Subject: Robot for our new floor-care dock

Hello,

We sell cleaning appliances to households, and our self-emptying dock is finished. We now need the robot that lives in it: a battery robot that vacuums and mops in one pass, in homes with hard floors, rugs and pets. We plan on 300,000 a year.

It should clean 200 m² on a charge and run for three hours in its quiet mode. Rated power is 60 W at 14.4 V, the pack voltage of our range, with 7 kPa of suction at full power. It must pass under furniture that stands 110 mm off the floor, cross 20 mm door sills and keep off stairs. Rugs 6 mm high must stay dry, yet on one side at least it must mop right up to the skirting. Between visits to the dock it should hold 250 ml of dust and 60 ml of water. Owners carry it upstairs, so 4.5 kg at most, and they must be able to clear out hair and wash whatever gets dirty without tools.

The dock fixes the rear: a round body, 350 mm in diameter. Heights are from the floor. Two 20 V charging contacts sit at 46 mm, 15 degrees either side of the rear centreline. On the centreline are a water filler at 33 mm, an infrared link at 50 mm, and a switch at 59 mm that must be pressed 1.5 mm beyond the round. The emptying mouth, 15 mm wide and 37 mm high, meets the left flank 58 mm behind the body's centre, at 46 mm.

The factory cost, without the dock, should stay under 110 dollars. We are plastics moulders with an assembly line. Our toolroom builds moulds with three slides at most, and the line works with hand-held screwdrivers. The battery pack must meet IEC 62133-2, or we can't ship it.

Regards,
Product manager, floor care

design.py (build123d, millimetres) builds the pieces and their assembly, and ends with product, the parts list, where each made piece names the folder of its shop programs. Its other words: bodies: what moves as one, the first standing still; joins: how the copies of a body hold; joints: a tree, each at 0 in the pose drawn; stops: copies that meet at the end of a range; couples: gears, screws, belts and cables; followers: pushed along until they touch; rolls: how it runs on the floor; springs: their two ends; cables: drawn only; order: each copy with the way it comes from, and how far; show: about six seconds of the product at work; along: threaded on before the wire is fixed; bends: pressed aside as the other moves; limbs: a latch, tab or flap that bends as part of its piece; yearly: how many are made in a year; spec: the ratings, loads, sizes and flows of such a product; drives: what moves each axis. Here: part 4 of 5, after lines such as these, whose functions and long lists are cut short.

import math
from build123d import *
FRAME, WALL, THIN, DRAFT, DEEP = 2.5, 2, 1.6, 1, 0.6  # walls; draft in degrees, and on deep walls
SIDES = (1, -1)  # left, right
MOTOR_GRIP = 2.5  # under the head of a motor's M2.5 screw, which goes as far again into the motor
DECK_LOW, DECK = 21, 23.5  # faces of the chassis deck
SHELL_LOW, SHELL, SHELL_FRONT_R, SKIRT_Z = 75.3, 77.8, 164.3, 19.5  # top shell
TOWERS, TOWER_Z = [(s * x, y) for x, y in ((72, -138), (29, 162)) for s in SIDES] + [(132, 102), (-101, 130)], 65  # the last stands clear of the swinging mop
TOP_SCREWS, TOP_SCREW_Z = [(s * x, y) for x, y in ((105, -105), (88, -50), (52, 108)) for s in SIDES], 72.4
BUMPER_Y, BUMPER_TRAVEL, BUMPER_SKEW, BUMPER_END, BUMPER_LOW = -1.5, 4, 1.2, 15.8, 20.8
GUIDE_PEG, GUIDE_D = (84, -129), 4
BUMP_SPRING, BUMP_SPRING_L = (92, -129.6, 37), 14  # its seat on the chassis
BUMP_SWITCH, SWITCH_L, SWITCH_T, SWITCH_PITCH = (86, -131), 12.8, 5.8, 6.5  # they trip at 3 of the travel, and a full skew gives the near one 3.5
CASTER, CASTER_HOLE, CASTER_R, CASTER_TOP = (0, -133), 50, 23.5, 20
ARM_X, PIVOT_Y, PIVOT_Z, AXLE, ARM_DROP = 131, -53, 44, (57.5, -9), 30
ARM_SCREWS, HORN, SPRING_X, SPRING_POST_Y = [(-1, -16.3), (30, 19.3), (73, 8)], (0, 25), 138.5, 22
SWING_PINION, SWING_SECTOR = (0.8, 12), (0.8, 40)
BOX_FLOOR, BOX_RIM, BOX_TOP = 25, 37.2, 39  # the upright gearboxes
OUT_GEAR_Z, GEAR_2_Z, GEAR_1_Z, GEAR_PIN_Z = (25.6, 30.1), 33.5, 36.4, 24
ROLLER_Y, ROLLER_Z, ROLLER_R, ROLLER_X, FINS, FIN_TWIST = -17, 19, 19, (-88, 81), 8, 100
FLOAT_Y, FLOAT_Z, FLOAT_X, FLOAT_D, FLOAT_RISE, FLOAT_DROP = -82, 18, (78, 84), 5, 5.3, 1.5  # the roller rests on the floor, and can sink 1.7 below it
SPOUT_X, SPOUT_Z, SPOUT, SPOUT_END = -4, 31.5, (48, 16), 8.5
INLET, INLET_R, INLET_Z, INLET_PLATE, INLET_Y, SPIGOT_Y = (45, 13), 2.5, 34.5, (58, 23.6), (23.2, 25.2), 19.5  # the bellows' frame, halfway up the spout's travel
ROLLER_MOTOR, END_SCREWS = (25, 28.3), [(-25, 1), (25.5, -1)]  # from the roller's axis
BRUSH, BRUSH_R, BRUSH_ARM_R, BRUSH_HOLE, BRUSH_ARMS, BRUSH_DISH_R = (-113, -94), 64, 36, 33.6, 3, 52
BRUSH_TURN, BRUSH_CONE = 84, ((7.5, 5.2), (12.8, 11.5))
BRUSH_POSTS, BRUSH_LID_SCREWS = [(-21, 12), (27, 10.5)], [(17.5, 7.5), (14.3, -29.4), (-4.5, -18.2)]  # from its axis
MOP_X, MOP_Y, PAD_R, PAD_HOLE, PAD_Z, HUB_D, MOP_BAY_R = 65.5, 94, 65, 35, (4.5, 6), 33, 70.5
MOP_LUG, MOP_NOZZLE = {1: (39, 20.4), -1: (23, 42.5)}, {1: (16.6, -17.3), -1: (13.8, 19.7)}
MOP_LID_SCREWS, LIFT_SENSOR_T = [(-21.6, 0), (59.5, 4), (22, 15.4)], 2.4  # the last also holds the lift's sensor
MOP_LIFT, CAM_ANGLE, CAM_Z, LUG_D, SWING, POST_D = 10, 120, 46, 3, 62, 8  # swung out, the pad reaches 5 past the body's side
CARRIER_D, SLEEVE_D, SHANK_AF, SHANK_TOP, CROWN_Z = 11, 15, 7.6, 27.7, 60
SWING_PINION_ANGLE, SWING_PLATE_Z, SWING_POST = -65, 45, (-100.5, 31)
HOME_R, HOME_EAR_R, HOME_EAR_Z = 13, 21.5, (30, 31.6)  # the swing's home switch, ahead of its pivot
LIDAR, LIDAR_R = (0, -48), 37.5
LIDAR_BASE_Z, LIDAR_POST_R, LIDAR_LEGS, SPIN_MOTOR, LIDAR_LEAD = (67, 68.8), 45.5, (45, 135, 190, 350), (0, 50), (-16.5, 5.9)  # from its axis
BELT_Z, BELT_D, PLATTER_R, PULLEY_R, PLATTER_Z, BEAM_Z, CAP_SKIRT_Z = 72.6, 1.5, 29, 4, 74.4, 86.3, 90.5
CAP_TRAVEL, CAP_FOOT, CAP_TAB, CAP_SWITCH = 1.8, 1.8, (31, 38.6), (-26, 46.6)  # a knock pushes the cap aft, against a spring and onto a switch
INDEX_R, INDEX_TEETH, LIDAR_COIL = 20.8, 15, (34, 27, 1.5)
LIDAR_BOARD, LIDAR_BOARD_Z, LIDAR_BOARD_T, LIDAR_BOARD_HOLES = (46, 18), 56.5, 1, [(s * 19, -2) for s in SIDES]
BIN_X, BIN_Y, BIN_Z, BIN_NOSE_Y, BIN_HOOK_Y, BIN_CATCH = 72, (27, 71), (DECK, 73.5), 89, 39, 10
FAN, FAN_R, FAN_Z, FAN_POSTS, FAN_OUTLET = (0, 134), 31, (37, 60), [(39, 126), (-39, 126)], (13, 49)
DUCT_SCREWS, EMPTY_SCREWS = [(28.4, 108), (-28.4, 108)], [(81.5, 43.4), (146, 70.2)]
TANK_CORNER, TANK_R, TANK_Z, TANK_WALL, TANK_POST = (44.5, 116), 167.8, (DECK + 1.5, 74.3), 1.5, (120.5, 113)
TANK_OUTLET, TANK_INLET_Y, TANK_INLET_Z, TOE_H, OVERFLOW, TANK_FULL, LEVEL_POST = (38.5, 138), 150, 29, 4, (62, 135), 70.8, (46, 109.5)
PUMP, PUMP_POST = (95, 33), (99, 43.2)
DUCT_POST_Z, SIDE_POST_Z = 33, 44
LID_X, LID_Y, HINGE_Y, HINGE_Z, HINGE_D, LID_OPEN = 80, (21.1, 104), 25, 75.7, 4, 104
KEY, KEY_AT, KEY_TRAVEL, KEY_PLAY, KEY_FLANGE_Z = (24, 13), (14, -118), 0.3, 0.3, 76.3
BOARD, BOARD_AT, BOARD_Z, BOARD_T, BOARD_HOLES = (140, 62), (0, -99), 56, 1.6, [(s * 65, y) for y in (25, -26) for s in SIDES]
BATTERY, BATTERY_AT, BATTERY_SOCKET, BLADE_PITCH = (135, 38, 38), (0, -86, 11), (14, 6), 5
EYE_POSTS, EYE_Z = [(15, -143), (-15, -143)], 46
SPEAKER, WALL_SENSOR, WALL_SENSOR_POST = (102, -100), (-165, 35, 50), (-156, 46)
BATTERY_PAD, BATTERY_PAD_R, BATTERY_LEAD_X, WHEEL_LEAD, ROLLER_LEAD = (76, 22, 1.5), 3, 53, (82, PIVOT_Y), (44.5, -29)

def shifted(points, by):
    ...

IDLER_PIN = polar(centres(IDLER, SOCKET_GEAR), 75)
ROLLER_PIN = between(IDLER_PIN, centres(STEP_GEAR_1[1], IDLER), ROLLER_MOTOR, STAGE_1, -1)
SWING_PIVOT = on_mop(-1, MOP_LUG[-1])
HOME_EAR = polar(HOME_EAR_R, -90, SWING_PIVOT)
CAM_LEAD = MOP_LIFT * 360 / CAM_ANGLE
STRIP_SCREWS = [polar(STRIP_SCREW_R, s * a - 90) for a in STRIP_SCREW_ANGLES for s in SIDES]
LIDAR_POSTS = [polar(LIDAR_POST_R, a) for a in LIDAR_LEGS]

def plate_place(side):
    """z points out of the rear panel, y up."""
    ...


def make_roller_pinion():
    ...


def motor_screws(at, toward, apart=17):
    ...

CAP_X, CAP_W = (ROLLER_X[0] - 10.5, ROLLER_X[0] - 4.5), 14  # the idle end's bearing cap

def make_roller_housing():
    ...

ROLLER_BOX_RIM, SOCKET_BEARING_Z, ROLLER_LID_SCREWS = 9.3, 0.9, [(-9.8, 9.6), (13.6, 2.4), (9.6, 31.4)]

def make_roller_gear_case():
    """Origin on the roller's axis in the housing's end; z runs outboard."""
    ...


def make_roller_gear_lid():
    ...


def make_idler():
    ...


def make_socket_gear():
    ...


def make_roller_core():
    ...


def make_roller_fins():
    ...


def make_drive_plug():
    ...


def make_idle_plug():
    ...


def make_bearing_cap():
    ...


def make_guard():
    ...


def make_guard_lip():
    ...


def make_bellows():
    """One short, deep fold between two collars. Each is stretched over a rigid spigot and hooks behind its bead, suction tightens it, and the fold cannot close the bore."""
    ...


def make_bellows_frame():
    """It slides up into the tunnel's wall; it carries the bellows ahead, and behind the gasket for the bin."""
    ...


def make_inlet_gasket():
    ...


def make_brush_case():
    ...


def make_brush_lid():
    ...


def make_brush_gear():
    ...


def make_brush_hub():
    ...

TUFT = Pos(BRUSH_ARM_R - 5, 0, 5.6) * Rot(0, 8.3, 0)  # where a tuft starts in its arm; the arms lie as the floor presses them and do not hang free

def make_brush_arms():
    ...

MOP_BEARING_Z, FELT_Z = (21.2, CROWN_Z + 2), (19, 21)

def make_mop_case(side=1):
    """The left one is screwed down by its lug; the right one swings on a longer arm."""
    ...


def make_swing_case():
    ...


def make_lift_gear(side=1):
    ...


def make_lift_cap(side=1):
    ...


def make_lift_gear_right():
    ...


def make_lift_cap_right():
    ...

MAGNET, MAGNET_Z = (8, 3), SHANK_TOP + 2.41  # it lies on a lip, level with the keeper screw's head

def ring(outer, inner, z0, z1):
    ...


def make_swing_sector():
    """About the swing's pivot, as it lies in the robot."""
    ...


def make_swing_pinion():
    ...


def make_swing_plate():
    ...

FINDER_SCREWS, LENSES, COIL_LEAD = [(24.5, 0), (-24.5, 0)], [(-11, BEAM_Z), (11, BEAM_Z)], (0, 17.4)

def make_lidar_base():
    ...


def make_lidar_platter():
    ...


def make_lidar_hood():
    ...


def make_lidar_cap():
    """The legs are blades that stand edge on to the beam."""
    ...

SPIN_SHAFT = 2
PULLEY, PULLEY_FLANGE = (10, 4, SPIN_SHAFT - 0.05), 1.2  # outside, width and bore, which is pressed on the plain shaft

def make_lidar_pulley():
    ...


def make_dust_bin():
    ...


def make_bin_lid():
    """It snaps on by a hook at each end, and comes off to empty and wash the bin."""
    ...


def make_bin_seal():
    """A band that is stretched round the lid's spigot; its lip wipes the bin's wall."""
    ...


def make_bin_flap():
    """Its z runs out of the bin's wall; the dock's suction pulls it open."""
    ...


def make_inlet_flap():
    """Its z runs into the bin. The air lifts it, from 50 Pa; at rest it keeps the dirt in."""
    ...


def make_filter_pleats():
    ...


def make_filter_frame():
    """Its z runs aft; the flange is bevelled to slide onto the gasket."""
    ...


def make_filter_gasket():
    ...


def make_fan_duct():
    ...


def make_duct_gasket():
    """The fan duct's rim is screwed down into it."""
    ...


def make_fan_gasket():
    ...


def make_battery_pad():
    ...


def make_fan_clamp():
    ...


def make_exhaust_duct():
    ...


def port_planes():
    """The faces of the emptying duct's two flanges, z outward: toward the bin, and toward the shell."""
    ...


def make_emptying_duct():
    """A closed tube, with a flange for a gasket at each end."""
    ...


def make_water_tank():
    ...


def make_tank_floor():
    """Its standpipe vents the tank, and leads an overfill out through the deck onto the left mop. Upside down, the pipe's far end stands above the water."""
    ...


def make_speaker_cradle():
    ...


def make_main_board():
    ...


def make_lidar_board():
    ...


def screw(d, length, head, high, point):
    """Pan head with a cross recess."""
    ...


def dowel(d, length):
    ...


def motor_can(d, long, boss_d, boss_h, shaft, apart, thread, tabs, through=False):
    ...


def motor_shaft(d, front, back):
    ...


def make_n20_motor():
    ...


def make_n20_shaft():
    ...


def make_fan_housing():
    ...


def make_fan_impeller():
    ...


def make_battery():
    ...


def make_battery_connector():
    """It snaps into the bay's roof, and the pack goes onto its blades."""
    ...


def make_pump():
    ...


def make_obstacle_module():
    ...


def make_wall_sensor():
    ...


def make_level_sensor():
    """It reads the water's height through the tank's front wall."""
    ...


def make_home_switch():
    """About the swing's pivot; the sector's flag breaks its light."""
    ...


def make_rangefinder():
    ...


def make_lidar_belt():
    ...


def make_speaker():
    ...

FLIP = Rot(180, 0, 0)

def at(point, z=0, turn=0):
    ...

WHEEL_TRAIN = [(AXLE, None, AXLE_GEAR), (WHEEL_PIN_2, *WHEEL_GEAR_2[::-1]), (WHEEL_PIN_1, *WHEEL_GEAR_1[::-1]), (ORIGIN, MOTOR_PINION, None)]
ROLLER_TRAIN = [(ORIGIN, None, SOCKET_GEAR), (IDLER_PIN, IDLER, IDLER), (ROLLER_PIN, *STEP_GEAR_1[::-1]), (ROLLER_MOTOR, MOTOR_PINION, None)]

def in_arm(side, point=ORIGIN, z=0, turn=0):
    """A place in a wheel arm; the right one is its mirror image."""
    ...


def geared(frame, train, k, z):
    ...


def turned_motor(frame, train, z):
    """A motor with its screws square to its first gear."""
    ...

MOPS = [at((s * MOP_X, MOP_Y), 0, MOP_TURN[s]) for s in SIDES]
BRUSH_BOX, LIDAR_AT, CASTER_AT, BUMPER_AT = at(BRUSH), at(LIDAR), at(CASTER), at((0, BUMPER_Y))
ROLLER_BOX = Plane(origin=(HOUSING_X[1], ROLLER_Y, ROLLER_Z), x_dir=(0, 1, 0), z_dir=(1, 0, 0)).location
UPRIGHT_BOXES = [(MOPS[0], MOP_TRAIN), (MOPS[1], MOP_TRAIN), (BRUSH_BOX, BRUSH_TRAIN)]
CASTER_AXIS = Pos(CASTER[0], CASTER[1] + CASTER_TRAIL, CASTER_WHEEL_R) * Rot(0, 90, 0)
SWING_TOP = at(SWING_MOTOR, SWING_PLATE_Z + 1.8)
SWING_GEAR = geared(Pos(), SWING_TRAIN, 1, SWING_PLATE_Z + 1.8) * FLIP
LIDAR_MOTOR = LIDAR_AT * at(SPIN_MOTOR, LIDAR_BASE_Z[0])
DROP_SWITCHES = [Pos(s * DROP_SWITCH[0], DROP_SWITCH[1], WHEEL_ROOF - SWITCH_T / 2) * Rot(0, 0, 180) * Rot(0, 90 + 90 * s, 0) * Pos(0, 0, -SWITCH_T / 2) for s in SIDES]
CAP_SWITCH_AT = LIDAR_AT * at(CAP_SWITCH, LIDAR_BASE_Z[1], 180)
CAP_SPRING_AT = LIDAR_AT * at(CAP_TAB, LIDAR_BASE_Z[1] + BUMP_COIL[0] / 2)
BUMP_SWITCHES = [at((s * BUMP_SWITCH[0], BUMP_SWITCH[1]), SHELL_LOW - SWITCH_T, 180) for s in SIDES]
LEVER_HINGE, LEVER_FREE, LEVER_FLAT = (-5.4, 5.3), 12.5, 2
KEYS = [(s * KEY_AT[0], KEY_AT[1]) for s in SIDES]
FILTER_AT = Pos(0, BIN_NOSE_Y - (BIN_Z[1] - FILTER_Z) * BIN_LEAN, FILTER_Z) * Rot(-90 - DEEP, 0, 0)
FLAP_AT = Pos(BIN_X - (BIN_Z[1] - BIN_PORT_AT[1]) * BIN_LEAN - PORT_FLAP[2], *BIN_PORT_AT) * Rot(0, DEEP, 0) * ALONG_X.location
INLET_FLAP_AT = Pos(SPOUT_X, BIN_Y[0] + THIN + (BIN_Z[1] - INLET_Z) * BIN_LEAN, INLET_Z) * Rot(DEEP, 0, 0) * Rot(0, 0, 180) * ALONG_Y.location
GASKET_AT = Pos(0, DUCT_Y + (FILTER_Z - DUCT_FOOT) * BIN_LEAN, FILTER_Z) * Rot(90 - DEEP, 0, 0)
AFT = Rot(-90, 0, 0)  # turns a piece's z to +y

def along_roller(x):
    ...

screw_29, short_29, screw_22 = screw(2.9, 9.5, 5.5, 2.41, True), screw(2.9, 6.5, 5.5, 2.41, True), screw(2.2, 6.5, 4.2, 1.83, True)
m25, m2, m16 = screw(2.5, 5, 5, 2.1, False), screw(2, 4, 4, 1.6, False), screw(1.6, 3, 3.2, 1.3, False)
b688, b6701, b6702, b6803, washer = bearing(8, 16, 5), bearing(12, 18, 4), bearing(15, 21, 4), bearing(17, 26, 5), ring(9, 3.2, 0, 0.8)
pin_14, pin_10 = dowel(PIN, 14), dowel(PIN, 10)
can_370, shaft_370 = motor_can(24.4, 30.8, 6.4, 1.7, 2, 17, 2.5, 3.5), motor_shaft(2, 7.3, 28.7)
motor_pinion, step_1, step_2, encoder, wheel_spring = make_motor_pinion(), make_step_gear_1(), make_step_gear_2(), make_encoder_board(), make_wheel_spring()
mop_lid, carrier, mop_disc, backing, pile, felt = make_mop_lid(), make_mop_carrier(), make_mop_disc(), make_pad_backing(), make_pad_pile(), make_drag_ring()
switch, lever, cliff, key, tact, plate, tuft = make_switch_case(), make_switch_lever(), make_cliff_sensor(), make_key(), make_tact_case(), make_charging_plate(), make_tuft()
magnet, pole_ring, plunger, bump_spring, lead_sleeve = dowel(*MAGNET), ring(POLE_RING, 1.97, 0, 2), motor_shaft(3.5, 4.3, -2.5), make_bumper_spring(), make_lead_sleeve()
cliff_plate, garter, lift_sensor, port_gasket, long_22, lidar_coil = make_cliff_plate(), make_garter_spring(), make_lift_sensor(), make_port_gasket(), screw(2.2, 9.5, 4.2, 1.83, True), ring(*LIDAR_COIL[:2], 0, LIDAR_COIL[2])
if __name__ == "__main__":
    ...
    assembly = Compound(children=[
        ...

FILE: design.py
        *[place * at(LEVER_HINGE, 0, LEVER_FREE) * lever for place in DROP_SWITCHES],  # Drop switch lever
        Pos() * make_roller_housing(),  # Roller housing-1
        ROLLER_BOX * make_roller_gear_case(),  # Roller gear case-1
        ROLLER_BOX * make_roller_gear_lid(),  # Roller gear lid-1
        *[ROLLER_BOX * at(p, 1.8) * screw_29 for p in END_SCREWS],  # Roller case screw
        *[ROLLER_BOX * at(p, ROLLER_BOX_RIM + 2) * screw_22 for p in ROLLER_LID_SCREWS],  # Roller lid screw
        turned_motor(ROLLER_BOX, ROLLER_TRAIN, 0) * motor_can(27.7, 37.8, 10, 2, 2.3, 16, 2.5, 4),  # Roller motor-1
        geared(ROLLER_BOX, ROLLER_TRAIN, 3, 0) * motor_shaft(2.3, 8, 35.7),  # Roller motor shaft-1
        *[ROLLER_BOX * at(p, MOTOR_GRIP) * m25 for p in motor_screws(ROLLER_MOTOR, ROLLER_PIN, 16)],  # Roller motor screw
        geared(ROLLER_BOX, ROLLER_TRAIN, 3, 2.2) * make_roller_pinion(),  # Roller pinion-1
        geared(ROLLER_BOX, ROLLER_TRAIN, 1, 5.15) * make_idler(),  # Roller idler-1
        ROLLER_BOX * make_socket_gear(),  # Socket gear-1
        ROLLER_BOX * Pos(0, 0, SOCKET_BEARING_Z) * b6701[0],  # Roller bearing inner-1
        ROLLER_BOX * Pos(0, 0, SOCKET_BEARING_Z) * b6701[1],  # Roller bearing outer-1
        *[ROLLER_BOX * at(p, 0.3) * pin_10 for p in (ROLLER_PIN, IDLER_PIN)],  # Roller gear pin
        along_roller(ROLLER_X[0]) * make_roller_core(),  # Roller core-1
        along_roller(ROLLER_X[0]) * make_roller_fins(),  # Roller fins-1
        along_roller(ROLLER_X[1]) * make_drive_plug(),  # Drive plug-1
        along_roller(ROLLER_X[0]) * FLIP * make_idle_plug(),  # Idle plug-1
        along_roller(CAP_X[0] + 0.3) * dowel(3, 14),  # Roller pin-1
        along_roller(CAP_X[0]) * make_bearing_cap(),  # Bearing cap-1
        along_roller(CAP_X[0]) * ring(6, 3.03, 0, 6),  # Roller bush-1
        Pos() * make_guard(),  # Roller guard-1
        Pos() * make_guard_lip(),  # Guard lip-1
        Pos() * make_bellows(),  # Bellows-1
        Pos() * make_bellows_frame(),  # Bellows frame-1
        Pos(SPOUT_X, INLET_Y[1], INLET_Z) * AFT * make_inlet_gasket(),  # Inlet gasket-1
        BRUSH_BOX * make_brush_case(),  # Side brush case-1
        BRUSH_BOX * make_brush_lid(),  # Side brush lid-1
        *[BRUSH_BOX * at(p, BOX_TOP) * screw_22 for p in BRUSH_LID_SCREWS],  # Side brush lid screw
        *[BRUSH_BOX * at(p, BOX_TOP) * screw_29 for p in BRUSH_POSTS],  # Side brush case screw
        BRUSH_BOX * make_brush_gear(),  # Side brush gear-1
        BRUSH_BOX * make_brush_hub(),  # Side brush hub-1
        BRUSH_BOX * Rot(0, 0, BRUSH_TURN) * make_brush_arms(),  # Side brush arms-1
        *[BRUSH_BOX * Rot(0, 0, BRUSH_TURN + 360 * k / BRUSH_ARMS) * TUFT * tuft for k in range(BRUSH_ARMS)],  # Bristle tuft
        at(BRUSH, 6.8) * FLIP * screw_29,  # Side brush screw-1
        *[turned_motor(box, train, BOX_TOP) * FLIP * can_370 for box, train in UPRIGHT_BOXES],  # Brushed motor
        *[geared(box, train, 3, BOX_TOP) * FLIP * shaft_370 for box, train in UPRIGHT_BOXES],  # Brushed motor shaft
        *[box * at(p, BOX_TOP - MOTOR_GRIP) * FLIP * m25 for box, train in UPRIGHT_BOXES for p in motor_screws(train[3][0], train[2][0])],  # Motor screw
        *[geared(box, train, 3, BOX_TOP - 7.2) * motor_pinion for box, train in UPRIGHT_BOXES],  # Motor pinion
        *[geared(box, train, 2, GEAR_1_Z) * FLIP * step_1 for box, train in UPRIGHT_BOXES],  # Step gear A
        geared(ROLLER_BOX, ROLLER_TRAIN, 2, 2.35) * step_1,  # Step gear A-4
        *[geared(box, train, 1, GEAR_2_Z) * FLIP * step_2 for box, train in UPRIGHT_BOXES],  # Step gear B
        *[box * at(train[k][0], GEAR_PIN_Z) * pin_14 for box, train in UPRIGHT_BOXES for k in (2, 1)],  # Gear pin
        MOPS[0] * make_mop_case(),  # Mop case-1
        MOPS[1] * make_swing_case(),  # Swing case-1
        *[box * mop_lid for box in MOPS],  # Mop lid
        *[box * at(p, BOX_TOP) * screw_22 for box in MOPS for p in MOP_LID_SCREWS[:2]],  # Mop lid screw
        *[box * lift_sensor for box in MOPS],  # Lift sensor
        *[box * at(MOP_LID_SCREWS[2], BOX_TOP + LIFT_SENSOR_T) * long_22 for box in MOPS],  # Lift sensor screw
        MOPS[0] * make_lift_gear(),  # Left lift gear-1
        MOPS[1] * make_lift_gear_right(),  # Right lift gear-1
        MOPS[0] * make_lift_cap(),  # Left lift cap-1
        MOPS[1] * make_lift_cap_right(),  # Right lift cap-1
        *[box * Pos(0, 0, MOP_BEARING_Z[0]) * b6702[0] for box in MOPS],  # Mop lower bearing inner
        *[box * Pos(0, 0, MOP_BEARING_Z[0]) * b6702[1] for box in MOPS],  # Mop lower bearing outer
        *[box * Pos(0, 0, MOP_BEARING_Z[1]) * b688[0] for box in MOPS],  # Mop upper bearing inner
        *[box * Pos(0, 0, MOP_BEARING_Z[1]) * b688[1] for box in MOPS],  # Mop upper bearing outer
        *[box * Pos(0, 0, FELT_Z[0]) * felt for box in MOPS],  # Drag ring
        *[box * Pos(0, 0, sum(FELT_Z) / 2) * garter for box in MOPS],  # Garter spring
        *[box * carrier for box in MOPS],  # Mop carrier
        *[box * Pos(0, 0, MAGNET_Z) * magnet for box in MOPS],  # Mop magnet
        *[box * mop_disc for box in MOPS],  # Mop disc
        *[box * Pos(0, 0, SHANK_TOP) * short_29 for box in MOPS],  # Keeper screw
        *[box * Pos(0, 0, PAD_Z[0]) * backing for box in MOPS],  # Pad backing
        *[box * pile for box in MOPS],  # Pad pile
        MOPS[0] * at(MOP_LUG[1], BOX_TOP) * washer,  # Mop washer-1
        MOPS[0] * at(MOP_LUG[1], BOX_TOP + 0.8) * screw_29,  # Mop case screw-1
        at(SWING_PIVOT) * make_swing_sector(),  # Swing sector-1
        at(SWING_PIVOT) * make_home_switch(),  # Home switch-1
        at(HOME_EAR, HOME_EAR_Z[1]) * screw_22,  # Home switch screw-1
        Pos() * make_swing_plate(),  # Swing plate-1
        *[at(p, SWING_PLATE_Z + 1.8) * screw_29 for p in (SWING_PIVOT, SWING_POST)],  # Swing plate screw
        SWING_TOP * FLIP * make_n20_motor(),  # Swing motor-1
        SWING_GEAR * make_n20_shaft(),  # Swing motor shaft-1
        SWING_GEAR * Pos(0, 0, 3.7) * make_swing_pinion(),  # Swing pinion-1
        *[SWING_TOP * Pos(s * 4.5, 0, -1.5) * FLIP * m16 for s in SIDES],  # Swing motor screw
        LIDAR_AT * make_lidar_base(),  # Lidar base-1
        LIDAR_AT * make_lidar_platter(),  # Lidar platter-1
        LIDAR_AT * make_lidar_hood(),  # Lidar hood-1
        LIDAR_AT * make_lidar_cap(),  # Lidar cap-1
        *[LIDAR_AT * at(p, LIDAR_BASE_Z[1] + CAP_FOOT + 0.2) * washer for p in LIDAR_POSTS],  # Lidar washer
        *[LIDAR_AT * at(p, LIDAR_BASE_Z[1] + CAP_FOOT + 1) * screw(2.9, 13, 5.5, 2.41, True) for p in LIDAR_POSTS],  # Lidar screw
        CAP_SPRING_AT * AFT * bump_spring,  # Cap spring-1
        CAP_SWITCH_AT * switch,  # Cap switch-1
        CAP_SWITCH_AT * at(LEVER_HINGE, 0, LEVER_FREE) * lever,  # Cap switch lever-1
        at(LIDAR, LIDAR_BOARD_Z) * make_lidar_board(),  # Lidar board-1
        *[LIDAR_AT * at(p, LIDAR_BOARD_Z) * FLIP * screw_22 for p in LIDAR_BOARD_HOLES],  # Lidar board screw
        at(LIDAR, LIDAR_BASE_Z[1] - 5) * b6803[0],  # Lidar bearing inner-1
        at(LIDAR, LIDAR_BASE_Z[1] - 5) * b6803[1],  # Lidar bearing outer-1
        at(LIDAR, LIDAR_BASE_Z[1]) * lidar_coil,  # Lidar sending coil-1
        at(LIDAR, PLATTER_Z - THIN - LIDAR_COIL[2]) * lidar_coil,  # Lidar receiving coil-1
        LIDAR_AT * make_rangefinder(),  # Lidar rangefinder-1
        *[LIDAR_AT * at(p, PLATTER_Z + THIN) * screw_22 for p in FINDER_SCREWS],  # Rangefinder screw
        LIDAR_MOTOR * motor_can(24.4, 12.3, 6, 1.2, 2, 17, 2, 2),  # Lidar motor-1
        LIDAR_MOTOR * motor_shaft(SPIN_SHAFT, 8, 10.2),  # Lidar motor shaft-1
        *[LIDAR_MOTOR * Pos(s * 8.5, 0, 1.8) * m2 for s in SIDES],  # Lidar motor screw
        LIDAR_AT * at(SPIN_MOTOR, BELT_Z + PULLEY[1] / 2) * FLIP * make_lidar_pulley(),  # Lidar pulley-1
        at(LIDAR, BELT_Z) * make_lidar_belt(),  # Lidar belt-1
        Pos() * make_dust_bin(),  # Dust bin-1
        Pos() * make_bin_lid(),  # Bin lid-1
        Pos() * make_bin_seal(),  # Bin seal-1
        INLET_FLAP_AT * make_inlet_flap(),  # Inlet flap-1
        FLAP_AT * make_bin_flap(),  # Bin flap-1
        FILTER_AT * make_filter_frame(),  # Filter frame-1
        FILTER_AT * make_filter_pleats(),  # Filter pleats-1
        Pos() * make_fan_duct(),  # Fan duct-1
        Pos(0, 0, DECK) * make_duct_gasket(),  # Duct gasket-1
        GASKET_AT * make_filter_gasket(),  # Filter gasket-1
        Pos() * make_emptying_duct(),  # Emptying duct-1
        *[plane.location * port_gasket for plane in port_planes()],  # Port gasket
        *[at(p, DUCT_POST_Z + WALL) * screw_29 for p in DUCT_SCREWS + EMPTY_SCREWS],  # Duct screw
        at(FAN, FAN_Z[0] - 2) * make_fan_gasket(),  # Fan gasket-1
        at(FAN) * make_fan_housing(),  # Suction fan-1
        at(FAN) * make_fan_impeller(),  # Fan impeller-1
        at(FAN, FAN_Z[1]) * make_fan_clamp(),  # Fan clamp-1
        *[at(p, FAN_Z[1] + WALL) * screw_29 for p in FAN_POSTS],  # Fan screw
        Pos() * make_exhaust_duct(),  # Exhaust duct-1
        Pos() * make_water_tank(),  # Water tank-1
        Pos() * make_tank_floor(),  # Tank floor-1
        Pos() * make_level_sensor(),  # Level sensor-1
        at(TANK_POST, DUCT_POST_Z + WALL) * screw_29,  # Tank screw-1
        at(PUMP) * make_pump(),  # Water pump-1
        Pos() * make_wall_sensor(),  # Wall sensor-1
        *[at(p, SIDE_POST_Z + WALL) * screw_29 for p in (PUMP_POST, WALL_SENSOR_POST, LEVEL_POST)],  # Ear screw
        Pos() * make_obstacle_module(),  # Obstacle sensor-1
        *[at(p, EYE_Z + WALL) * screw_29 for p in EYE_POSTS],  # Ear screw
        at(SPEAKER, DECK) * make_speaker_cradle(),  # Speaker cradle-1
        at(SPEAKER, DECK + 2) * make_speaker(),  # Speaker-1
        at(BOARD_AT, BOARD_Z) * make_main_board(),  # Main board-1
        *[at(p, BOARD_Z + BOARD_T) * screw_22 for p in shifted(BOARD_HOLES, BOARD_AT)],  # Board screw
        Pos(*BATTERY_AT) * make_battery(),  # Battery-1
        Pos(*BATTERY_AT) * Pos(0, 0, BATTERY[2]) * make_battery_pad(),  # Battery pad-1
        Pos(BATTERY_LEAD_X, BATTERY_AT[1]) * make_battery_connector(),  # Battery connector-1
    ])


# ---------------------------------------------------------------- product

WHITE, GREY, DARK, BLACK, IVORY = "#f4f4f4 plastic", "#c9cbcd plastic", "#3c3e41 plastic", "#151515 plastic", "#ece8da plastic"
POM, NYLON = "acetal (POM)", "PA6"
BLOWER = "brushless blower motor with impeller and driver, 14.4 V 40 W, 7000 Pa"
HANDS = {1: "left", -1: "right"}
X, Y, Z = (1, 0, 0), (0, 1, 0), (0, 0, 1)
BELOW, AHEAD = (0, 0, -1), (0, -1, 0)


def made(material, finish, *names, **more):
    return {name: {"folder": name.lower().replace(" ", "_"), "material": material, "finish": finish, **more} for name in names}


def bought(what, *names, **more):
    return {name: {"bought": what, **more} for name in names}


def motor(what, can, shaft, grams, apart, thread, pitch, deep=3):
    holes = [{"male": False, "d": thread, "pitch": pitch, "from": [s * apart / 2, 0, 0], "to": [s * apart / 2, 0, -deep]} for s in SIDES]
    return bought(what, can, material="steel", finish="zinc steel", grams=grams, threads=holes) | bought(what, shaft, material="steel", finish="steel", grams=round(grams / 55, 1))


def each(name, count, batch=0):
    """Names of count copies; batch 1 is the next count of them."""
    return [f"{name}-{batch * count + k + 1}" for k in range(count)]


def one(*names, k=1):
    return [f"{name}-{k}" for name in names]


def put(copies, way=None, travel=40, **more):
    return {"put": [copies] if isinstance(copies, str) else copies, **({"from": way, "travel": travel} if way else {}), **more}


def group(name, *steps):
    return {"group": name, "steps": list(steps)}


def hinge(name, on, place, axis, **more):
    return {"name": name, "type": "hinge", "on": on, "moves": name, "at": tuple(place.position), "axis": axis, **more}


pieces = {
    **made("ABS", WHITE, "Bumper strip", "Side brush hub"),
    **made("PC-ABS", "#e6e6e4 plastic", "Fan duct", "Emptying duct", "Fan clamp", "Bellows frame", "Cliff plate"),
    **made("PC-ABS", WHITE, "Chassis", "Top shell", "Top cover", "Lid", "Bumper", "Key", "Lidar cap", "Bottom cover", "Rear panel", "Mop disc"),
    **made("PC", BLACK, "Front window", "Side window"),
    **made("PC-ABS", GREY, "Roller guard", "Roller housing", "Caster dome"),
    **made(POM, GREY, "Roller gear case", "Roller gear lid"),
    **made("PA6-GF30", DARK, "Left wheel arm", "Right wheel arm"),
    **made("PC-ABS", DARK, "Left arm cover", "Right arm cover", "Side brush case", "Side brush lid", "Mop case", "Swing case", "Mop lid", "Swing plate", "Lidar base", "Lidar platter"),
    **made("PC-ABS", "#5a1214 plastic", "Lidar hood"),
    **made(POM, DARK, "Wheel bracket", "Wheel hub", "Bearing cap"),
    **made(POM, BLACK, "Caster wheel"),
    **made(POM, IVORY, "Wheel gear B", "Step gear B", "Motor pinion", "Roller pinion", "Roller idler", "Left lift cap", "Right lift cap", "Swing pinion", "Mop carrier", "Lidar pulley"),
    **made(NYLON, IVORY, "Wheel gear A", "Step gear A", "Axle gear", "Socket gear", "Side brush gear", "Left lift gear", "Right lift gear", "Swing sector"),
    "Wheel pinion": {"folder": "motor_pinion", "material": POM, "finish": IVORY},
    **made("TPU", "#1b1b1b rubber", "Tyre"),
    **made("TPE", "#d3150f plastic", "Roller fins"),
    **made("TPE", WHITE, "Side brush arms"),
    **made("TPE", BLACK, "Filter frame"),
    **made("silicone", "black rubber", "Guard lip"),
    **made("silicone", WHITE, "Screw plug", "Exhaust duct"),
    **made("silicone", BLACK, "Bin flap", "Inlet flap", "Bin seal", "Speaker cradle", "Lead sleeve"),
    **made("silicone", BLACK, "Bellows", flexible=True),
    **made("ABS", BLACK, "Roller core", "Drive plug", "Idle plug"),
    **made("ABS", "clear", "Dust bin", "Bin lid"),
    **made("PP", "#dfe6ea plastic", "Water tank", "Tank floor"),
    **made("fabric", "#9a9a9a fabric", "Pad backing"),
    **made("felt", "#d8d4c8 felt", "Drag ring"),
    **made("foam", "black foam", "Fan gasket", "Filter gasket", "Inlet gasket", "Duct gasket", "Port gasket", "Battery pad"),
    **made("brass C260", "nickel", "Charging plate", set=True),
    **made("stainless steel 304", "stainless steel", "Caster stem", "Bumper spring"),
    "Cap spring": {"folder": "bumper_spring", "material": "stainless steel 304", "finish": "stainless steel"},
    **made("spring steel", "steel", "Wheel spring"),
    **made("FR4", "green", "Main board", "Key board", "Encoder board", "Lidar board"),
    **bought("TAPPING 2.9x9.5", "Cover screw", "Shell screw", "Bracket screw", "Hub screw", "Roller case screw", "Side brush case screw", "Side brush screw", "Mop case screw", "Swing plate screw",
             "Duct screw", "Fan screw", "Tank screw", "Ear screw"),
    **bought("TAPPING 2.9x6.5", "Keeper screw"),
    **bought("TAPPING 2.9x13", "Lidar screw"),
    **bought("TAPPING 2.2x9.5", "Lift sensor screw"),
    **bought("TAPPING 2.2x6.5", "Top screw", "Board screw", "Key board screw", "Strip screw", "Arm screw", "Roller lid screw", "Side brush lid screw", "Mop lid screw", "Rangefinder screw",
             "Lidar board screw", "Home switch screw"),
    **bought("ISO7045 M2.5x5", "Wheel motor screw", "Roller motor screw", "Motor screw"),  # all motor screws have a nylon locking patch
    **bought("ISO7045 M2x4", "Lidar motor screw"),
    **bought("ISO7045 M1.6x3", "Swing motor screw"),
    **bought("ISO2338 2x14", "Wheel gear pin", "Gear pin"),
    **bought("ISO2338 2x10", "Roller gear pin"),
    **bought("ISO2338 3x14", "Roller pin"),
    **bought("ISO2338 3x28", "Caster axle"),
    **bought("DIN6799 3.2", "Caster clip"),
    **bought("MAGNET 8x3", "Mop magnet"),
    **bought("large washer ISO 7093 M3", "Mop washer", "Lidar washer", material="steel", finish="zinc steel", grams=0.3),
    **bought("BEARING 688", "Wheel bearing inner", "Wheel bearing outer", "Mop upper bearing inner", "Mop upper bearing outer"),
    **bought("BEARING 6803", "Lidar bearing inner", "Lidar bearing outer"),
    **bought("ball bearing 6702-2RS, 15 x 21 x 4", "Mop lower bearing inner", "Mop lower bearing outer", material="steel", finish="steel", grams=1.8),
    **bought("ball bearing 6701-2RS, 12 x 18 x 4", "Roller bearing inner", "Roller bearing outer", material="steel", finish="steel", grams=1.5),
    **bought("garter spring 1.5 x 0.3 for a 15 mm seal lip, 1.5 N", "Garter spring", material="stainless steel 304", finish="stainless steel", grams=0.3, flexible=True),
    **bought("sintered bronze bush 3 x 6 x 6", "Roller bush", material="sintered bronze", finish="bronze", grams=0.9),
    **motor("brushed DC motor 370 with knurled shaft and rear shaft, 14.4 V, 6000 rpm", "Wheel motor", "Wheel motor shaft", 55, 17, 2.5, 0.45),
    **motor("brushed DC motor 370 with knurled shaft and suppression, 14.4 V, 8000 rpm", "Brushed motor", "Brushed motor shaft", 57, 17, 2.5, 0.45),
    **motor("brushed DC motor 385 with knurled shaft and suppression, 14.4 V, 11000 rpm", "Roller motor", "Roller motor shaft", 78, 16, 2.5, 0.45),
    **motor("brushed DC motor 300 with suppression, 5 V, 4200 rpm", "Lidar motor", "Lidar motor shaft", 21.6, 17, 2, 0.4),
    **motor("micro metal gear motor N20, 12 V, 30 rpm, encoder, slip clutch 0.15 N m", "Swing motor", "Swing motor shaft", 10, 9, 1.6, 0.35, 1.5),
    **bought(BLOWER, "Suction fan", material="PBT", finish=BLACK, grams=135),
    **bought(BLOWER, "Fan impeller", material="PBT", finish=DARK, grams=20),
    **bought("lithium-ion battery pack 14.4 V 5.2 Ah 75 Wh, with protection and thermistor", "Battery", material="ABS", finish="#d9534a plastic", grams=410),
    **bought("battery connector, 3 blades at 5 mm, 10 A, snap-in", "Battery connector", material="PBT", finish=BLACK, grams=1.5),
    **bought("micro peristaltic water pump with two outlets, 5 V 1 W", "Water pump", material="PP", finish=DARK, grams=30),
    **bought("subminiature microswitch with lever, 13 x 6, 3 A", "Bumper switch", "Drop switch", "Cap switch", material="pbt", finish=BLACK, grams=0.5),
    **bought("subminiature microswitch with lever, 13 x 6, 3 A", "Bumper switch lever", "Drop switch lever", "Cap switch lever", material="stainless steel 301", finish="stainless steel", grams=0.06),
    **bought("tact switch 6 x 6 x 4.3, SMD", "Key switch", "Key switch plunger", material="PA6", finish=BLACK, grams=0.1),
    **bought("infrared cliff sensor module 3.3 V", "Cliff sensor", material="PC", finish="#47484b plastic", grams=2.5),
    **bought("ultrasonic carpet sensor 300 kHz, 12 mm", "Carpet sensor", material="aluminium", finish="#dcdcdc plastic", grams=2),
    **bought("structured-light obstacle sensor module 3.3 V", "Obstacle sensor", material="PC", finish=BLACK, grams=18),
    **bought("infrared wall sensor module 3.3 V", "Wall sensor", material="PC", finish=BLACK, grams=3),
    **bought("capacitive liquid level sensor 3.3 V", "Level sensor", material="PC", finish=BLACK, grams=2),
    **bought("slotted optical switch 3.3 V", "Home switch", material="PC", finish=BLACK, grams=0.7),
    **bought("Hall switch module 3.3 V, omnipolar, 3 mT", "Lift sensor", material="PC", finish=BLACK, grams=0.3),
    **bought("infrared dock receiver 38 kHz, snap-in", "Dock receiver", material="PC", finish=BLACK, grams=1),
    **bought("duckbill refill valve, 8 mm, snap-in", "Refill valve", material="PP", finish=GREY, grams=1),
    **bought("laser triangulation rangefinder 5 V, with slotted optical encoder and infrared data LED", "Lidar rangefinder", material="PC", finish=BLACK, grams=24),
    **bought("wireless power module 5 V 1 A: two 34 mm coils, with driver and rectifier", "Lidar sending coil", "Lidar receiving coil", material="copper", finish="copper", grams=2.5),
    **bought("round drive belt 1.5 mm, endless, 210 long", "Lidar belt", material="rubber", finish="black rubber", grams=0.5),
    **bought("plastic-bonded ferrite encoder ring magnet 14 x 2 x 2, 12 poles on its face", "Encoder magnet", material="ferrite", finish=DARK, grams=1.1),
    **bought("small loudspeaker 28 x 5, 8 ohm, 1 W", "Speaker", material="steel", finish=BLACK, grams=6),
    **bought("pleated filter medium E11, washable", "Filter pleats", material="fabric", finish="#fafafa fabric", grams=5),
    **bought("nylon bristles 0.15 mm, bundle", "Bristle tuft", material="PA6", finish="#e2e2e2 plastic", grams=0.15, flexible=True),
    **bought("chenille microfibre pile, cut from the roll", "Pad pile", material="fabric", finish="#a2a2a2 fabric", grams=18),
}

bodies, joints, couples, joins, stops, springs, followers, drives, modules = {"frame": ["Chassis-1"]}, [], [], [], [], [], [], [], []


def gear_train(name, on, axis, train, places, members):
    """The gears and the rotor that follow a driven joint; members: the copies of each body, the toothed one first."""
    driver = name
    for k, stage in enumerate(("second gear", "first gear", "rotor"), 1):
        body = f"{name} {stage}"
        bodies[body] = members[k]
        joints.append(hinge(body, on, places[k], axis))
        couples.append({"follows": body, "drive": driver, "ratio": -train[k - 1][2][1] / train[k][1][1], "between": [members[k][0], members[k - 1][0]]})
        driver = body


def upright_box(k, name, on, out_gear, case, lid):
    """Gears, pins and motor of an upright gearbox. Gives the steps that fill its case, and that fit out its lid."""
    box, train = UPRIGHT_BOXES[k - 1]
    pins, (can, shaft, small, fast, slow) = each("Gear pin", 2, k - 1), one("Brushed motor", "Brushed motor shaft", "Motor pinion", "Step gear A", "Step gear B", k=k)
    gear_train(name, on, Z, train, [box * at(member[0], 32) for member in train], [[out_gear], [slow], [fast], [small, shaft]])
    bodies[on] += [case, lid, can, *pins, *each("Motor screw", 2, k - 1)]
    joins.extend([[small, shaft, "press"], *[[pin, case, "press"] for pin in pins]])
    return [put(pins, Z), put(slow, Z), put(fast, Z)], [put(lid), put([can, shaft], Z), put(each("Motor screw", 2, k - 1), BELOW), put(small, BELOW)]

for side, hand in HANDS.items():
    # wheel module
    k, out, inward, Hand = (3 - side) // 2, (side, 0, 0), (-side, 0, 0), hand.title()
    arm, wheel, case, cover = f"{hand} wheel arm", f"{hand} wheel", f"{Hand} wheel arm-1", f"{Hand} arm cover-1"
    can, shaft, small, fast, slow, axle, hub_k, tyre_k = one("Wheel motor", "Wheel motor shaft", "Wheel pinion", "Wheel gear A", "Wheel gear B", "Axle gear", "Wheel hub", "Tyre", k=k)
    inner, outer, hall, poles, coil_k, lever_k = one("Wheel bearing inner", "Wheel bearing outer", "Encoder board", "Encoder magnet", "Wheel spring", "Drop switch lever", k=k)
    pins, motor_screws_k, arm_screws = each("Wheel gear pin", 2, k - 1), each("Wheel motor screw", 2, k - 1), each("Arm screw", 3, k - 1)
    bodies[arm] = [case, cover, can, hall, f"Lead sleeve-{k}", outer, *pins, *motor_screws_k, *arm_screws]
    bodies[wheel] = [tyre_k, hub_k, axle, inner, f"Hub screw-{k}"]
    bodies[f"{hand} drop switch"] = [lever_k]
    joints += [hinge(arm, "frame", in_arm(side, z=-14), X, range=[-ARM_DROP, 0], lifted=True), hinge(wheel, arm, in_arm(side, AXLE), X),
               hinge(f"{hand} drop switch", "frame", DROP_SWITCHES[k - 1] * at(LEVER_HINGE, SWITCH_T / 2), (0, 0, -side), range=[LEVER_FLAT - LEVER_FREE, 0])]
    gear_train(wheel, arm, X, WHEEL_TRAIN, [in_arm(side, member[0], 5) for member in WHEEL_TRAIN], [[axle], [slow], [fast], [small, shaft, poles]])
    followers.append({"joint": f"{hand} drop switch", "between": [lever_k, case], "toward": 1})
    stops += [{"joint": arm, "at": 0, "between": [cover, "Chassis-1"]}, {"joint": arm, "at": -ARM_DROP, "between": [case, "Chassis-1"]}]
    springs.append({"copy": coil_k, "from": [arm, [side * SPRING_X, PIVOT_Y + 2, PIVOT_Z + HORN[1]]], "to": ["frame", [side * SPRING_X, SPRING_POST_Y - 2, PIVOT_Z + HORN[1]]]})
    drives.append({"joint": wheel, "by": [can, shaft], "rated": 0.22, "peak": 0.8, "speed": 490})
    joins += [[tyre_k, hub_k, "overmould"], [small, shaft, "press"], [poles, shaft, "press"], [hall, can, "solder"], [outer, case, "press"], [inner, axle, "press"],
              [f"Lead sleeve-{k}", hall, "glue"], [f"Drop switch-{k}", "Chassis-1", "snap"], *[[pin, case, "press"] for pin in pins],
              [f"Cliff plate-{k}", f"Cliff sensor-{4 if side > 0 else 1}", "glue"]]
    modules += [group(wheel, put(hub_k), put(tyre_k, in_place="poured")),
                group(arm, put(case), put([inner, outer], inward), put([can, shaft], inward, 50), put(motor_screws_k, out), put(small, out), put(hall, inward), put(f"Lead sleeve-{k}", inward), put(poles, inward),
                      put(pins, out), put(axle, out), put(fast, out), put(slow, out), put(cover, out), put(arm_screws, out), put(f"@{wheel}", inward), put(f"Hub screw-{k}", inward),
                      put(f"Wheel bracket-{k}", inward, 60)),
                group(f"{hand} outer cliff sensor", put(f"Cliff sensor-{4 if side > 0 else 1}"), put(f"Cliff plate-{k}", Z))]

    # mop drive: the sleeve turns the mop; reversed, its cam lifts the carrier against the drag ring
    spin, lift, on = f"{hand} mop", f"{hand} mop lift", "frame" if side > 0 else "mop swing"
    sleeve, cap, case, lid_screws = f"{Hand} lift gear-1", f"{Hand} lift cap-1", "Mop case-1" if side > 0 else "Swing case-1", each("Mop lid screw", 2, k - 1)
    garter_k, sensor, sensor_screw = one("Garter spring", "Lift sensor", "Lift sensor screw", k=k)
    lid_k, carrier_k, disc_k, magnet_k, keeper, felt_k, backing_k, pile_k = one("Mop lid", "Mop carrier", "Mop disc", "Mop magnet", "Keeper screw", "Drag ring", "Pad backing", "Pad pile", k=k)
    low_in, low_out, top_in, top_out = one("Mop lower bearing inner", "Mop lower bearing outer", "Mop upper bearing inner", "Mop upper bearing outer", k=k)
    if side < 0:
        bodies[on] = ["Swing sector-1"]
        joints.append(hinge(on, "frame", at(SWING_PIVOT, 31), Z, range=[0, SWING]))  # the mop swings only when it is down, and lifts only when it is home
    bodies[on] += [low_out, top_out, felt_k, garter_k, sensor, sensor_screw, *lid_screws]
    bodies[spin], bodies[lift] = [sleeve, cap, low_in, top_in], [carrier_k, magnet_k, disc_k, keeper, backing_k, pile_k]
    joints += [hinge(spin, on, MOPS[k - 1] * Pos(0, 0, 40), Z),
               {"name": lift, "type": "screw", "on": spin, "moves": lift, "at": (side * MOP_X, MOP_Y, CAM_Z), "axis": Z, "pitch": side * CAM_LEAD, "range": sorted((0, side * CAM_ANGLE)),
                "holds_by": [felt_k, carrier_k]}]
    stops += [{"joint": lift, "at": end, "between": [carrier_k, sleeve]} for end in (0, side * CAM_ANGLE)]
    gears, lid_steps = upright_box(k, spin, on, sleeve, case, lid_k)
    drives.append({"joint": spin, "by": one("Brushed motor", "Brushed motor shaft", k=k), "rated": 0.15, "peak": 0.5, "speed": 1200})
    # the backing holds by hook and loop, whose tape is glued to the disc; the pad pulls off
    joins += [[cap, sleeve, "press"], [low_in, sleeve, "press"], [top_in, cap, "press"], [low_out, case, "press"], [top_out, lid_k, "press"], [felt_k, case, "glue"], [garter_k, felt_k, "press"],
              [magnet_k, carrier_k, "press"], [keeper, magnet_k, "magnet"], [backing_k, disc_k, "glue"], [pile_k, backing_k, "sew"]]
    modules += [group(f"{hand} carrier", put(carrier_k), put(magnet_k, Z)),
                group(f"{hand} spindle", put(sleeve), put(f"@{hand} carrier", Z, 60), put(cap, Z)),
                group(f"{hand} mop lid", *lid_steps, put([top_in, top_out], BELOW)),
                group(f"{hand} drag ring", put(felt_k), put(garter_k, Z)),
                group(f"{hand} mop drive", put(case), put(f"@{hand} drag ring", Z), put([low_in, low_out], Z), put(f"@{hand} spindle", Z), *gears, put(f"@{hand} mop lid", Z, 50), put(sensor, Z, 50),
                      put([*lid_screws, sensor_screw], Z, 50)),
                group(f"{hand} pad", put(backing_k), put(pile_k, BELOW)),
                group(f"{hand} mop disc", put(disc_k), put(keeper, Z), put(f"@{hand} pad", BELOW))]

    bodies[f"{hand} bumper switch"], bodies[f"{hand} key"] = [f"Bumper switch lever-{k}"], one("Key", "Key switch plunger", k=k)
    joints += [hinge(f"{hand} bumper switch", "frame", BUMP_SWITCHES[k - 1] * at(LEVER_HINGE, SWITCH_T / 2), Z, range=[LEVER_FLAT - LEVER_FREE, 0]),
               {"name": f"{hand} key", "type": "slide", "on": "frame", "moves": f"{hand} key", "at": (*KEYS[k - 1], SHELL), "axis": BELOW, "range": [-KEY_PLAY, KEY_TRAVEL], "holds_by": one("Key switch", "Key switch plunger", k=k)}]
    stops += [{"joint": f"{hand} key", "at": -KEY_PLAY, "between": [f"Key-{k}", "Top cover-1"]}, {"joint": f"{hand} key", "at": KEY_TRAVEL, "between": one("Key switch plunger", "Key switch", k=k)}]
    followers.append({"joint": f"{hand} bumper switch", "between": [f"Bumper switch lever-{k}", "Bumper-1"], "toward": 1})
    x, y, z = BUMP_SPRING
    springs.append({"copy": f"Bumper spring-{k}", "from": ["frame", [side * x, y, z]], "to": ["bumper", [side * x, y - BUMP_SPRING_L, z]]})
    joins += [[f"Bumper switch-{k}", "Top shell-1", "snap"], [f"Key switch-{k}", "Key board-1", "solder"], [f"Charging plate-{k}", "Rear panel-1", "stake"]]

bodies |= {
    "caster": one("Caster dome", "Caster stem", "Caster clip", "Caster axle"),
    "caster wheel": one("Caster wheel"),
    "roller float": one("Roller housing", "Roller gear case", "Roller gear lid", "Roller motor", "Roller guard", "Guard lip", "Bearing cap", "Roller bush", "Roller bearing outer") + each("Roller case screw", 2) + each("Roller lid screw", 3)
    + each("Roller motor screw", 2) + each("Roller gear pin", 2),
    "roller": one("Roller fins", "Roller core", "Drive plug", "Idle plug", "Roller pin", "Socket gear", "Roller bearing inner"),
    "side brush": one("Side brush gear", "Side brush hub", "Side brush arms", "Side brush screw") + each("Bristle tuft", BRUSH_ARMS),
    "swing pinion": one("Swing pinion", "Swing motor shaft"),
    "lidar": one("Lidar platter", "Lidar hood", "Lidar rangefinder", "Lidar bearing inner", "Lidar receiving coil") + each("Rangefinder screw", 2),
    "lidar rotor": one("Lidar pulley", "Lidar motor shaft"),
    "lidar cap": one("Lidar cap"),
    "cap switch": one("Cap switch lever"),
    "fan": one("Fan impeller"),
    "bumper": one("Bumper", "Bumper strip", "Front window") + each("Strip screw", len(STRIP_SCREWS)),
    "lid": one("Lid"),
    "bin": one("Dust bin", "Bin lid", "Bin seal", "Bin flap", "Inlet flap", "Filter frame", "Filter pleats"),
}
joints += [
    hinge("caster", "frame", at(CASTER, 37), Z),
    hinge("caster wheel", "caster", CASTER_AXIS, X),
    hinge("roller float", "frame", Pos(0, FLOAT_Y, FLOAT_Z), X, range=[-FLOAT_DROP, FLOAT_RISE], holds_by="load", lifted=True),
    hinge("roller", "roller float", ROLLER_BOX, X),
    hinge("side brush", "frame", at(BRUSH, 20), Z),
    hinge("swing pinion", "frame", SWING_TOP, Z),
    hinge("lidar", "frame", at(LIDAR, 66), Z),
    hinge("lidar rotor", "frame", LIDAR_MOTOR, Z),
    hinge("fan", "frame", at(FAN, FAN_Z[1]), Z),
    hinge("lid", "frame", Pos(0, HINGE_Y, HINGE_Z), X, range=[0, LID_OPEN], holds_by="hand"),  # open, it leans past centre on the top cover
    {"name": "lidar cap", "type": "slide", "on": "frame", "moves": "lidar cap", "at": (*LIDAR, LIDAR_BASE_Z[1]), "axis": Y, "range": [0, CAP_TRAVEL]},
    hinge("cap switch", "frame", CAP_SWITCH_AT * at(LEVER_HINGE, SWITCH_T / 2), Z, range=[LEVER_FLAT - LEVER_FREE, 0]),
    # each of the bumper's slots runs on one round peg, so a knock on a flank skews it about the far peg and trips the near switch alone
    {"name": "bumper", "type": "turn-slide", "on": "frame", "moves": "bumper", "at": (0, GUIDE_PEG[1] - BUMPER_TRAVEL / 2, 48), "axis": Y, "about": Z,
     "range": {"slide": [0, BUMPER_TRAVEL], "turn": [-BUMPER_SKEW, BUMPER_SKEW]}, "after": {"bumper.slide": BUMPER_TRAVEL / 2}},
    {"name": "bin", "type": "slide", "on": "frame", "moves": "bin", "at": (0, 50, 48), "axis": Z, "range": [0, 60], "comes_out": True, "holds_by": one("Filter gasket", "Filter frame"), "after": {"lid": LID_OPEN}},
]
gear_train("roller", "roller float", X, ROLLER_TRAIN, [ROLLER_BOX * at(member[0], 6) for member in ROLLER_TRAIN], [["Socket gear-1"], ["Roller idler-1"], ["Step gear A-4"], one("Roller pinion", "Roller motor shaft")])
brush_gears, brush_lid_steps = upright_box(3, "side brush", "frame", "Side brush gear-1", "Side brush case-1", "Side brush lid-1")
couples += [{"follows": "swing pinion", "drive": "mop swing", "ratio": -SWING_SECTOR[1] / SWING_PINION[1], "between": one("Swing pinion", "Swing sector")},
            {"follows": "lidar rotor", "drive": "lidar", "between": one("Lidar pulley", "Lidar platter"), "belt": "Lidar belt-1"}]
stops += [{"joint": "bumper.slide", "at": end, "between": one("Bumper strip", "Chassis")} for end in (0, BUMPER_TRAVEL)]
stops += [{"joint": "lidar cap", "at": end, "between": one("Lidar cap", "Lidar base")} for end in (0, CAP_TRAVEL)]
followers.append({"joint": "cap switch", "between": one("Cap switch lever", "Lidar cap"), "toward": 1})
springs.append({"copy": "Cap spring-1", "from": ["lidar cap", list(CAP_SPRING_AT.position)], "to": ["frame", list(CAP_SPRING_AT.position + (0, BUMP_SPRING_L, 0))]})
stops += [{"joint": "roller float", "at": -FLOAT_DROP, "between": one("Roller housing", "Bottom cover")}, {"joint": "roller float", "at": FLOAT_RISE, "between": one("Roller housing", "Chassis")},
          {"joint": "lid", "at": 0, "between": one("Lid", "Top shell")}, {"joint": "lid", "at": LID_OPEN, "between": one("Lid", "Top cover")}, {"joint": "bin", "at": 0, "between": one("Dust bin", "Chassis")}]
drives += [{"joint": "roller", "by": one("Roller motor", "Roller motor shaft"), "rated": 0.05, "peak": 0.2, "speed": 7800},
           {"joint": "side brush", "by": one("Brushed motor", "Brushed motor shaft", k=3), "rated": 0.03, "peak": 0.15, "speed": 1200},
           {"joint": "mop swing", "by": one("Swing motor", "Swing motor shaft"), "rated": 0.3, "peak": 0.5, "speed": 53},  # a knocked mop gives way by the slip clutch and finds its home switch again
           {"joint": "lidar", "by": one("Lidar motor", "Lidar motor shaft"), "rated": 0.004, "peak": 0.012, "speed": 1800},
           {"joint": "fan", "by": one("Suction fan", "Fan impeller"), "rated": 0.01, "peak": 0.02, "speed": 150000}]
joins += [[f"{a}-1", f"{b}-1", how] for a, b, how in (  # the lidar's bearing is set in two-part epoxy
    ("Screw plug", "Bottom cover", "press"), ("Battery connector", "Chassis", "snap"), ("Side window", "Top shell", "glue"), ("Front window", "Bumper", "glue"),
    ("Refill valve", "Rear panel", "snap"), ("Dock receiver", "Rear panel", "snap"), ("Caster stem", "Caster dome", "press"), ("Caster axle", "Caster dome", "snap"),
    ("Roller pinion", "Roller motor shaft", "press"), ("Roller fins", "Roller core", "overmould"), ("Drive plug", "Roller core", "glue"), ("Idle plug", "Roller core", "glue"),
    ("Roller pin", "Idle plug", "press"), ("Roller bush", "Bearing cap", "press"), ("Roller guard", "Roller housing", "snap"), ("Guard lip", "Roller guard", "snap"),
    ("Side brush arms", "Side brush hub", "overmould"), ("Side brush arms", "Side brush screw", "snap"), ("Swing pinion", "Swing motor shaft", "press"),
    ("Lidar bearing outer", "Lidar base", "glue"), ("Lidar bearing inner", "Lidar platter", "glue"), ("Lidar hood", "Lidar platter", "glue"), ("Lidar pulley", "Lidar motor shaft", "press"),
    ("Lidar sending coil", "Lidar base", "glue"), ("Lidar receiving coil", "Lidar platter", "glue"), ("Bin lid", "Dust bin", "snap"), ("Bin flap", "Dust bin", "snap"),
    ("Inlet flap", "Dust bin", "snap"), ("Bin seal", "Bin lid", "press"), ("Bellows", "Bellows frame", "press"), ("Inlet gasket", "Bellows frame", "glue"), ("Duct gasket", "Chassis", "glue"),
    ("Roller bearing outer", "Roller gear case", "press"), ("Roller bearing inner", "Socket gear", "press"), ("Cap switch", "Lidar base", "press"),
    ("Filter frame", "Dust bin", "press"), ("Filter frame", "Filter pleats", "overmould"), ("Fan gasket", "Fan duct", "glue"), ("Filter gasket", "Fan duct", "glue"), ("Exhaust duct", "Suction fan", "press"),
    ("Tank floor", "Water tank", "weld"), ("Battery pad", "Battery", "glue"), ("Speaker cradle", "Chassis", "press"), ("Speaker", "Speaker cradle", "press"))]
joins += [["Swing sector-1", "Swing case-1", "press"], *[[c, "Emptying duct-1", "glue"] for c in each("Port gasket", 2)], *[[c, "Roller gear case-1", "press"] for c in each("Roller gear pin", 2)],
          *[["Side brush arms-1", c, "overmould"] for c in each("Bristle tuft", BRUSH_ARMS)]]

LEFT, RIGHT = X, (-1, 0, 0)
order = [
    *modules,
    group("caster", put("Caster dome-1"), put("Caster stem-1", BELOW)),
    group("caster wheel", put("Caster axle-1"), put("Caster wheel-1", LEFT)),
    group("side brush lid", *brush_lid_steps),
    group("side brush drive", put("Side brush case-1"), put("Side brush gear-1", Z), *brush_gears, put("@side brush lid", Z), put(each("Side brush lid screw", 3), Z, 50)),
    group("side brush", put("Side brush hub-1"), put(each("Bristle tuft", BRUSH_ARMS), BELOW), put("Side brush arms-1", in_place="poured")),
    group("roller drive", put("Roller gear case-1"), put(one("Roller bearing inner", "Roller bearing outer"), LEFT), put(one("Roller motor", "Roller motor shaft"), RIGHT), put(each("Roller motor screw", 2), LEFT), put("Roller pinion-1", LEFT), put(each("Roller gear pin", 2), LEFT),
          put("Step gear A-4", LEFT), put("Roller idler-1", LEFT), put("Socket gear-1", LEFT), put("Roller gear lid-1", LEFT), put(each("Roller lid screw", 3), LEFT)),
    group("bellows", put("Bellows frame-1"), put("Inlet gasket-1", Y), put("Bellows-1", AHEAD)),
    group("roller unit", put("Roller housing-1"), put("@roller drive", LEFT, 60), put(each("Roller case screw", 2), LEFT), put("@bellows", Y)),
    group("bearing cap", put("Bearing cap-1"), put("Roller bush-1", RIGHT)),
    group("roller", put("Roller core-1"), put("Roller fins-1", in_place="poured"), put("Drive plug-1", LEFT), put("Idle plug-1", RIGHT), put("Roller pin-1", RIGHT), put("@bearing cap", RIGHT)),
    group("guard", put("Roller guard-1"), put("Guard lip-1", Z)),
    group("swing drive", put("Swing plate-1"), put(one("Swing motor", "Swing motor shaft"), Z), put(each("Swing motor screw", 2), BELOW), put("Swing pinion-1", BELOW)),
    group("turret", put("Lidar platter-1"), put("Lidar receiving coil-1", BELOW), put("Lidar rangefinder-1", Z), put(each("Rangefinder screw", 2), Z)),
    group("lidar", put("Lidar base-1"), put(one("Lidar bearing inner", "Lidar bearing outer"), Z), put("Lidar sending coil-1", Z), put(one("Lidar motor", "Lidar motor shaft"), BELOW),
          put(each("Lidar motor screw", 2), Z), put("Lidar pulley-1", Z), put("Lidar board-1", BELOW), put(each("Lidar board screw", 2), BELOW), put(one("Cap switch", "Cap switch lever"), Z),
          put("@turret", Z), put("Lidar belt-1", in_place="wound"), put("Lidar hood-1", Z)),
    group("fan", put(one("Suction fan", "Fan impeller")), put("Exhaust duct-1", RIGHT)),
    group("battery", put("Battery-1"), put("Battery pad-1", Z)),
    group("tank", put("Tank floor-1"), put("Water tank-1", Z, 60)),
    group("emptying duct", put("Emptying duct-1"), *[put(f"Port gasket-{k}", tuple(plane.z_dir)) for k, plane in enumerate(port_planes(), 1)]),
    group("speaker", put("Speaker cradle-1"), put("Speaker-1", Z)),
    group("rear panel", put("Rear panel-1"), *[put(f"Charging plate-{k}", tuple(plate_place(s).z_dir)) for k, s in enumerate(SIDES, 1)], put(one("Refill valve", "Dock receiver"), Y)),
    group("key board", put("Key board-1"), *[put(one("Key switch", "Key switch plunger", k=k), Z) for k in (1, 2)]),
    group("top", put("Top shell-1"), put("Side window-1", RIGHT), *[put(one("Bumper switch", "Bumper switch lever", k=k), BELOW) for k in (1, 2)], put("@key board", BELOW), put(each("Key board screw", 2), BELOW),
          put(each("Key", 2), Z), put("Lid-1", Z), put("Top cover-1", Z), put(each("Top screw", len(TOP_SCREWS)), BELOW, 70)),
    group("bumper", put("Bumper-1"), put("Front window-1", Y), put(each("Bumper spring", 2), Y)),
    group("fan duct", put("Fan duct-1"), put("Filter gasket-1", AHEAD), put("Fan gasket-1", Z)),
    group("filter", put("Filter pleats-1"), put("Filter frame-1", in_place="poured")),
    group("bin lid", put("Bin lid-1"), put("Bin seal-1", BELOW)),
    group("bin", put("Dust bin-1"), put("Bin flap-1", LEFT), put("Inlet flap-1", path=[[0, 8, 0], [0, 0, 55]]), put("@filter", Y), put("@bin lid", Z)),
    put("Chassis-1"),
    put("Battery connector-1", BELOW, 60), put("@caster", BELOW), put("Caster clip-1", (-1, 0, 0), 8), put("@caster wheel", BELOW),
    *[put(one("Drop switch", "Drop switch lever", k=k), BELOW, 60) for k in (1, 2)],
    put("@left wheel arm", BELOW, 80), put("@right wheel arm", BELOW, 80), put(each("Bracket screw", 4), BELOW, 60), put(each("Wheel spring", 2), Z),
    # their plugs are threaded through the deck; the line's pallet then holds these up until the bottom cover is on
    put("@roller unit", BELOW, 80), put("@left outer cliff sensor", BELOW), put("@right outer cliff sensor", BELOW), put(["Cliff sensor-2", "Cliff sensor-3", "Carpet sensor-1"], BELOW),
    put("@side brush drive", Z, 70), put(each("Side brush case screw", 2), Z, 50),
    put("@left mop drive", Z, 70), put("Mop washer-1", Z), put("Mop case screw-1", Z),
    put("Home switch-1", Z), put("Home switch screw-1", Z), put("@right mop drive", Z, 70), put("Swing sector-1", Z), put("@swing drive", Z), put(each("Swing plate screw", 2), Z),
    put("Duct gasket-1", Z, 60), put("@fan duct", Z, 60), put("@emptying duct", Z, 60), put(each("Duct screw", 4), Z, 60), put("@fan", Z, 50), put("Fan clamp-1", Z), put(each("Fan screw", 2), Z),
    put("@tank", Z, 60), put("Tank screw-1", Z, 50), put(one("Water pump", "Wall sensor", "Level sensor", "Obstacle sensor"), Z, 60), put(each("Ear screw", 5), Z, 50), put("@speaker", Z, 60),
    put("Main board-1", Z), put(each("Board screw", 4), Z), put("@lidar", Z), put("Lidar cap-1", Z), put(each("Lidar washer", 4), Z), put(each("Lidar screw", 4), Z), put("Cap spring-1", Z),
    put("@rear panel", Y), put("@bin", Z, 60), put("@top", Z, 90), put(each("Shell screw", len(TOWERS)), BELOW, 70),  # the top's three leads are long enough to be plugged in while it is held above
    put("@bumper", AHEAD, 200), put("Bumper strip-1", BELOW), put(each("Strip screw", len(STRIP_SCREWS)), BELOW),
    put("@battery", BELOW, 60), put("Bottom cover-1", BELOW), put(each("Cover screw", 6), BELOW), put("Screw plug-1", BELOW),
    put("@roller", path=[[-4.2, 0, 0], [0, 0, -50]]), put("@guard", BELOW), put("Side brush screw-1", BELOW), put("@side brush", BELOW),  # the guard is hooked in ahead and swung up, not pushed straight
    put("@left mop disc", BELOW), put("@right mop disc", BELOW),
]

SIGNAL, POWER, SUPPLY, TUBE = 0.9, 1.3, 1.8, 3  # thin and thick leads, the pack's AWG 20 leads, and the water tube
LOW_RUN, UNDER_LIDAR, MID_RUN, HIGH_RUN, TOP_RUN = 63.6, 61, 66.3, 69.3, 73.8  # heights at which they run
OVER_GH, OVER_PH, OVER_XH = 68.5, 70.5, 72.5  # at these they turn, clear above their mated plugs
BIN_LANE = -BIN_X - 4
PH, XH, VH, GH = 2, 2.5, 3.96, 1.25  # pitches of the JST plugs


def run(d, *corners, body="frame", changes_at=None, finish="black rubber"):
    """A cable round its corners. It starts on a body, and from the corner changes_at on it is held by the frame."""
    points = [Vector(c) for c in corners]
    ways = [(b - a).normalized() for a, b in zip(points, points[1:])]
    through = [(body, points[0], ways[0])]
    for k, (corner, before, after) in enumerate(zip(points[1:], ways, ways[1:]), 1):
        reach = 3.4 * max(d, 1.5) * math.tan(math.radians(before.get_angle(after)) / 2)
        if k == changes_at:
            body = "frame"
        else:
            through.append((body, corner - before * reach, before))
        through.append((body, corner + after * reach, after))
    through.append((body, points[-1], ways[-1]))
    return {"d": d, "finish": finish, "through": [[on, list(place), list(way)] for on, place, way in through]}


def pair(d, *corners, to, other=(), body="frame", changes_at=0):
    """A red lead and its black return, side by side. to: socket, height, pitch, and each one's pin counted from the socket's middle.
    other: the return's way from its own terminal, on a motor."""
    name, z, pitch, *pins = to
    points, leads = [Vector(c) for c in (*corners, *plug(name, z, pitch * sum(pins) / 2))], []
    ways = [(b - a).normalized() for a, b in zip(points, points[1:])]
    across = next(way for way in ways if abs(way.Z) < 0.9).cross(Vector(Z))
    across = (across - ways[0] * across.dot(ways[0])).normalized() * d / 2
    shifts = [across]
    for before, after in zip(ways, ways[1:] + ways[-1:]):  # the two stay parallel round each corner
        mitre = (before + after).normalized()
        shifts.append(across - before * across.dot(mitre) / before.dot(mitre))
        across -= mitre * 2 * across.dot(mitre)
    terminals = [Vector(plug(name, z, pitch * pin)[1]) for pin in pins]
    if (terminals[0] - terminals[1]).dot(shifts[-1]) < 0:
        shifts = [-shift for shift in shifts]
    for side, terminal, finish in zip(SIDES, terminals, ("red rubber", "black rubber")):
        first, *rest, _ = [p + shift * side for p, shift in zip(points, shifts)]
        start = [first] if not other else points[:1] if side > 0 else other
        leads.append(run(d, *start, *rest, terminal, body=body, changes_at=changes_at + len(start) - 1, finish=finish))
    return leads
